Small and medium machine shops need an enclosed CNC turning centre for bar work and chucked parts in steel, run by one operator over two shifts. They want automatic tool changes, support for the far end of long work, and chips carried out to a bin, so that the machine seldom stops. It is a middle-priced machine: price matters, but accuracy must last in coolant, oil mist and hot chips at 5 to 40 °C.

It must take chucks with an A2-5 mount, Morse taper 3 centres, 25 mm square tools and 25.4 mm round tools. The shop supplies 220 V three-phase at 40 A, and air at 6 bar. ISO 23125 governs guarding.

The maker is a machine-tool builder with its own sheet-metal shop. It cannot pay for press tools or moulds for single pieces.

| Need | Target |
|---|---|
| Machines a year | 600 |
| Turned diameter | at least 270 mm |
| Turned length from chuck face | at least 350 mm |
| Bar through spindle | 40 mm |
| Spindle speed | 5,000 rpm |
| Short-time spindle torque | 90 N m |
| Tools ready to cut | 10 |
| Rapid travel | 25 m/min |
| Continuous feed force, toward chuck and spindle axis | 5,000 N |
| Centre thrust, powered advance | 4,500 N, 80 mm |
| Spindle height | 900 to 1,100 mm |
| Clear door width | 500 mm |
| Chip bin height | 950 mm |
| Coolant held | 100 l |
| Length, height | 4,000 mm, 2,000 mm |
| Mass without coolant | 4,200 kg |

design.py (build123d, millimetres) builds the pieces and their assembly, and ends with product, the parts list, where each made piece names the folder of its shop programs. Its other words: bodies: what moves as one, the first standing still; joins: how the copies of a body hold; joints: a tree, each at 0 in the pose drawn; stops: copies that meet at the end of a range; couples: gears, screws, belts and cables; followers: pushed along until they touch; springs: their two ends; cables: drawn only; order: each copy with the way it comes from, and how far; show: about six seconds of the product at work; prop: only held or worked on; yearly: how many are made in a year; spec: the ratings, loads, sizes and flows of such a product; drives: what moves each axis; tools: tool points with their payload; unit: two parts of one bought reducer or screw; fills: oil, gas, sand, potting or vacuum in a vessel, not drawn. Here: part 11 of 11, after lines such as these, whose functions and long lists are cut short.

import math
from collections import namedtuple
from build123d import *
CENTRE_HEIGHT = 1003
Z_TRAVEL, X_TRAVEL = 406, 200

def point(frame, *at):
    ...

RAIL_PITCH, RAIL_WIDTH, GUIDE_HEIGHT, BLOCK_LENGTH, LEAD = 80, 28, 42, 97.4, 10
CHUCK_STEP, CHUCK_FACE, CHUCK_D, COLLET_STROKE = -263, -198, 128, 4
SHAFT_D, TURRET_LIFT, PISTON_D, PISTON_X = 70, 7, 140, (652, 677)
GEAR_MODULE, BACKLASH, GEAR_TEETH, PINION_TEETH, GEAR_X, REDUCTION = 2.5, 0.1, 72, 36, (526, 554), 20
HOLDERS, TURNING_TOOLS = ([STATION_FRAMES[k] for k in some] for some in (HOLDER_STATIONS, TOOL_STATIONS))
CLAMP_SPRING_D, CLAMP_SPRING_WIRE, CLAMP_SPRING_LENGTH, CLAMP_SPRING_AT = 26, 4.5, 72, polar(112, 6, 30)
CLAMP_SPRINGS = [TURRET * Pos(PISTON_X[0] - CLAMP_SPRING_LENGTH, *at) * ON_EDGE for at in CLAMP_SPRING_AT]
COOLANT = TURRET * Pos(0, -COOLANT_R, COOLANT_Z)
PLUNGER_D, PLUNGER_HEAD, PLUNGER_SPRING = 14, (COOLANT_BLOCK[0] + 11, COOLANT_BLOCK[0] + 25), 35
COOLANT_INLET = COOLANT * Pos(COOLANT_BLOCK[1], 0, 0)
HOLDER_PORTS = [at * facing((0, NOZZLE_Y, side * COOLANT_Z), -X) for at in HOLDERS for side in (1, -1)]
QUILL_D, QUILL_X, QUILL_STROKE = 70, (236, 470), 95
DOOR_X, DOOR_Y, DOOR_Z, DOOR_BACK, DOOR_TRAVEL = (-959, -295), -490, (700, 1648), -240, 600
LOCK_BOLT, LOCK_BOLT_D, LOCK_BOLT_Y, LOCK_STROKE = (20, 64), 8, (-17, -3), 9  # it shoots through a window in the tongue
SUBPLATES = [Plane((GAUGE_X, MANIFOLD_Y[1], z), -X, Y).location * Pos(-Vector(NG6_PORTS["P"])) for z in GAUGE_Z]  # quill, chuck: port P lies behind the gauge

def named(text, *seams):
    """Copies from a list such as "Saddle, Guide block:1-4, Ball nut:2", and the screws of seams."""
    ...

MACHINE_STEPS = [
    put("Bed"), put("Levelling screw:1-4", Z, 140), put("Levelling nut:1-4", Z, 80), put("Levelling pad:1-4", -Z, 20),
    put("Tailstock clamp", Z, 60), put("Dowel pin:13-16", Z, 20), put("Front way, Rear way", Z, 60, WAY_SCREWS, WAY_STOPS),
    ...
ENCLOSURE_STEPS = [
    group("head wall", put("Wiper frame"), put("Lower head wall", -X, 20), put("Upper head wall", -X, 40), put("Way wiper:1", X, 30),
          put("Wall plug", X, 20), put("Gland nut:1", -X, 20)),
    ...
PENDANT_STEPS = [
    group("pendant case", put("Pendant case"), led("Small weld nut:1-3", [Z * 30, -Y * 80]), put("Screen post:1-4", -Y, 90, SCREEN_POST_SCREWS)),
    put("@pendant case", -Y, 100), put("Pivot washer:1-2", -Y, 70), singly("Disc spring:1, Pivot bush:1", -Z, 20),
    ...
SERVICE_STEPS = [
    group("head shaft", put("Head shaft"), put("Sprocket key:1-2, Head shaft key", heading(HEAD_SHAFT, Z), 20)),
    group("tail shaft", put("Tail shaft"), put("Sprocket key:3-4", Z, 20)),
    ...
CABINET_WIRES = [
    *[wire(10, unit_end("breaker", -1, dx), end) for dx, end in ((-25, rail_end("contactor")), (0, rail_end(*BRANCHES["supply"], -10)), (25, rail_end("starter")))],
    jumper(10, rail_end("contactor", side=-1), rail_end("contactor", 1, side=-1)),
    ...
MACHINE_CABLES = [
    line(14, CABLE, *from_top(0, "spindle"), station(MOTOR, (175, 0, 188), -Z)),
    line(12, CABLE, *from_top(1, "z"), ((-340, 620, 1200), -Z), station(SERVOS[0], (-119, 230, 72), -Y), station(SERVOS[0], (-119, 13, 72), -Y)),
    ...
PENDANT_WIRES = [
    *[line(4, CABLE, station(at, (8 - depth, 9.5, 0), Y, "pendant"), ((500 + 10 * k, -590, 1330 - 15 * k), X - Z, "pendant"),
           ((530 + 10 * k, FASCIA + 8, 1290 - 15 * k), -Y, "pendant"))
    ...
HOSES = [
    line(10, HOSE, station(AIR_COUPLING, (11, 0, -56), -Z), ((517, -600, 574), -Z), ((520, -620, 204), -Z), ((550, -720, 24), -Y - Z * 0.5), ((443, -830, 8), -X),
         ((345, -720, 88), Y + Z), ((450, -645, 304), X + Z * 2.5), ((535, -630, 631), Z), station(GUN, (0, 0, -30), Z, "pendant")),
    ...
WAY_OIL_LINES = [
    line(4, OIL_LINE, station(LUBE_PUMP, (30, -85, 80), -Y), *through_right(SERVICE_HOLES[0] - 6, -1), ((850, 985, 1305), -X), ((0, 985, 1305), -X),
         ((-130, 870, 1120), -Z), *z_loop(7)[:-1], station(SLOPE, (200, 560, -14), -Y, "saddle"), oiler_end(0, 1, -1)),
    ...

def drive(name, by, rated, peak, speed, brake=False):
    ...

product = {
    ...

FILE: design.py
    "couples": [
        {"follows": "motor rotor", "drive": "spindle", "between": named("Motor pulley, Spindle pulley"), "belt": "Spindle belt-1"},
        {"follows": "encoder rotor", "drive": "spindle", "between": named("Encoder pulley, Timing pulley"), "belt": "Encoder belt-1"},
        {"follows": "z screw", "drive": "z axis", "ratio": -360 / LEAD, "between": named("Z ball screw, Ball nut:1"), "unit": True},
        {"follows": "x screw", "drive": "x axis", "ratio": -360 / LEAD, "between": named("X ball screw, Ball nut:2"), "unit": True},
        {"follows": "index pinion", "drive": "turret index", "ratio": -GEAR_TEETH / PINION_TEETH, "between": named("Index pinion, Index gear")},
        {"follows": "index rotor", "drive": "index pinion", "ratio": REDUCTION, "between": named("Index gearbox input, Index gearbox shaft"), "unit": True},
        *[{"follows": "conveyor tail", "drive": "conveyor", "between": named(f"Sprocket:{k + 2}, Sprocket:{k}"), "belt": "Chip belt-1"} for k in (1, 2)],
    ],
    "followers": [{"joint": "coolant plunger", "between": named("Coolant plunger, Tool disc"), "toward": -1}],
    "springs": [{"copy": "Plunger spring-1", "from": ["coolant plunger", list(point(COOLANT, PLUNGER_HEAD[1], 0, 0))],
                 "to": ["cross slide", list(point(COOLANT, PLUNGER_HEAD[1] + PLUNGER_SPRING, 0, 0))]},
                *[{"copy": f"Clamp spring-{k + 1}", "from": ["cross slide", list(at.position)], "to": ["turret piston", list(point(at, 0, 0, CLAMP_SPRING_LENGTH))]}
                  for k, at in enumerate(CLAMP_SPRINGS)]],
    "drives": [
        drive("spindle", "Spindle motor, Spindle motor shaft", 68, 102, 36000),
        drive("collet", "Chuck cylinder, Chuck piston", 21000, 29000, 20),
        drive("z axis", "Z servo, Z servo shaft", 8000, 14679, 508),
        drive("x axis", "X servo, X servo shaft", 8000, 14679, 508, brake=True),
        drive("turret lift", "Turret cylinder, Turret piston", 7000, 7000, 70),
        drive("turret index", "Index servo, Index servo shaft", 86, 250, 450),
        drive("quill", "Quill cylinder, Quill piston rod", 5026, 6800, 50),
        drive("tool setter", "Setter drive, Setter arm", 10, 15, 30, brake=True),
        drive("conveyor", "Conveyor gear case, Conveyor output", 200, 300, 42),
        drive("door lock", "Door interlock, Interlock bolt", 10, 20, 100),
    ],
    "tools": [{"on": "Collet chuck-1", "at": [CHUCK_FACE, 0, CENTRE_HEIGHT], "payload_kg": 40},
              {"on": "Tool disc-1", "at": list(HOLDERS[0].position), "payload_kg": 10}],
    # Mains, 220 V three-phase 40 A with earth: main breaker and isolator, then two contactors in series and a breaker each to the drives of
    #   spindle (35 A, C40), Z and X (11 A, C16), index (6 A, C10) and conveyor (2 A, C10). Ahead of the contactors: a C10 to the
    #   power supply (2 A), and a starter each, its overload relay set to the motor's current, to power unit (7 A) and coolant pump (3 A).
    # 24 V 14.6 A from the power supply: controller, IO board, safety relay, pendant, lamp, fans, X brake, valves, lube pump, tool setter and switches.
    # The IO board switches the valves, lube pump, lamp, door lock, tool setter and both starters, reads the pedals, the four proximity switches
    #   and the pressure switches of chuck, quill and air, and talks to the controller by RS-485. The spindle runs only while the pressures stand.
    #   The cables of lamp, tool setter, lube pump, air unit and proximity switches end on the board, whose sensor block gives the switches 0 V;
    #   the others reach it through the terminals.
    # Earth: from the mains gland to the earth bar, and from there to the terminals, the cabinet's door and the bed.
    # Stop button and door interlock: each by its own cable, two channels, into the safety relay, which drops both contactors and all five drives' safe torque off.
    # The conveyor's inverter feeds its motor through the terminals; at 200 N m it stops the belt and backs it off a jam.
    # The controller holds the spindle drive to what the other loads leave of the 40 A: 26 A with the slides at rest. It lets the disc index only
    #   with the slides at rest and clear of the work, whose diameter and length the operator enters before each program.
    # Oil at 35 bar: power unit, manifold, rotary union and quill cylinder. Air at 6 bar: air unit, turret cylinder and blow gun. Coolant at 2 bar: pump to turret.
    "cables": CABINET_WIRES + MACHINE_CABLES + PENDANT_WIRES + HOSES + WAY_OIL_LINES,
    "order": [step for steps in MACHINE_STEPS + ENCLOSURE_STEPS + PENDANT_STEPS + SERVICE_STEPS for step in steps],
    "show": [
        {"move": {"turret lift": TURRET_LIFT}, "seconds": 0.2},
        {"move": {"turret index": -60}, "seconds": 0.7},
        {"move": {"turret lift": 0}, "seconds": 0.2},
        {"move": {"z axis": -300, "spindle": 720, "conveyor": 40}, "seconds": 0.8},
        {"move": {"x axis": -134, "spindle": 1440, "conveyor": 70}, "seconds": 0.6},
        {"move": {"z axis": -336, "spindle": 2880, "conveyor": 115}, "seconds": 1.1, "steady": True},
        {"move": {"x axis": 0, "spindle": 3600}, "seconds": 0.5},
        {"move": {"z axis": 0, "quill": QUILL_STROKE}, "seconds": 1},
        {"move": {"door": DOOR_TRAVEL}, "seconds": 1.2},
        {"move": {"door lock": LOCK_STROKE}, "seconds": 0.2},
    ],
    "fills": [{"in": "Tank-1", "of": "water", "litres": 114}],
    "spec": {
        "grams": 3580000,
        "size": [3500, None, 1810],
        "work": [{"drive": "z axis", "by": "motor", "out": "z axis", "travel": Z_TRAVEL, "newtons": 8000, "rated": 14679},
                 {"drive": "x axis", "by": "motor", "out": "x axis", "travel": X_TRAVEL, "newtons": 8000, "rated": 14679},
                 {"drive": "quill", "by": "fluid", "out": "quill", "travel": QUILL_STROKE, "newtons": 5026, "rated": 6800}],
        "loads": [{"on": "Live centre-1", "newtons": 5026, "way": [1, 0, 0]}, {"in": "Turret cylinder-1", "bar": 6}, {"in": "Manifold-1", "bar": 35}],
        "flows": [{"of": "coolant emulsion", "bar": 2, "in": list(point(COOLANT_INLET, 24, 0, 0)), "out": list(point(HOLDER_PORTS[0], 10, 0, 0)), "bore": 2}],
        "volts": 220,
        "watts": 14000,
        "mates": [["Spindle-1", "A2-5 nose"], ["Quill-1", "MT3 socket"], *[["Manifold-1", "NG6 subplate", list(at.position), [0, 1, 0]] for at in SUBPLATES]],
    },
}
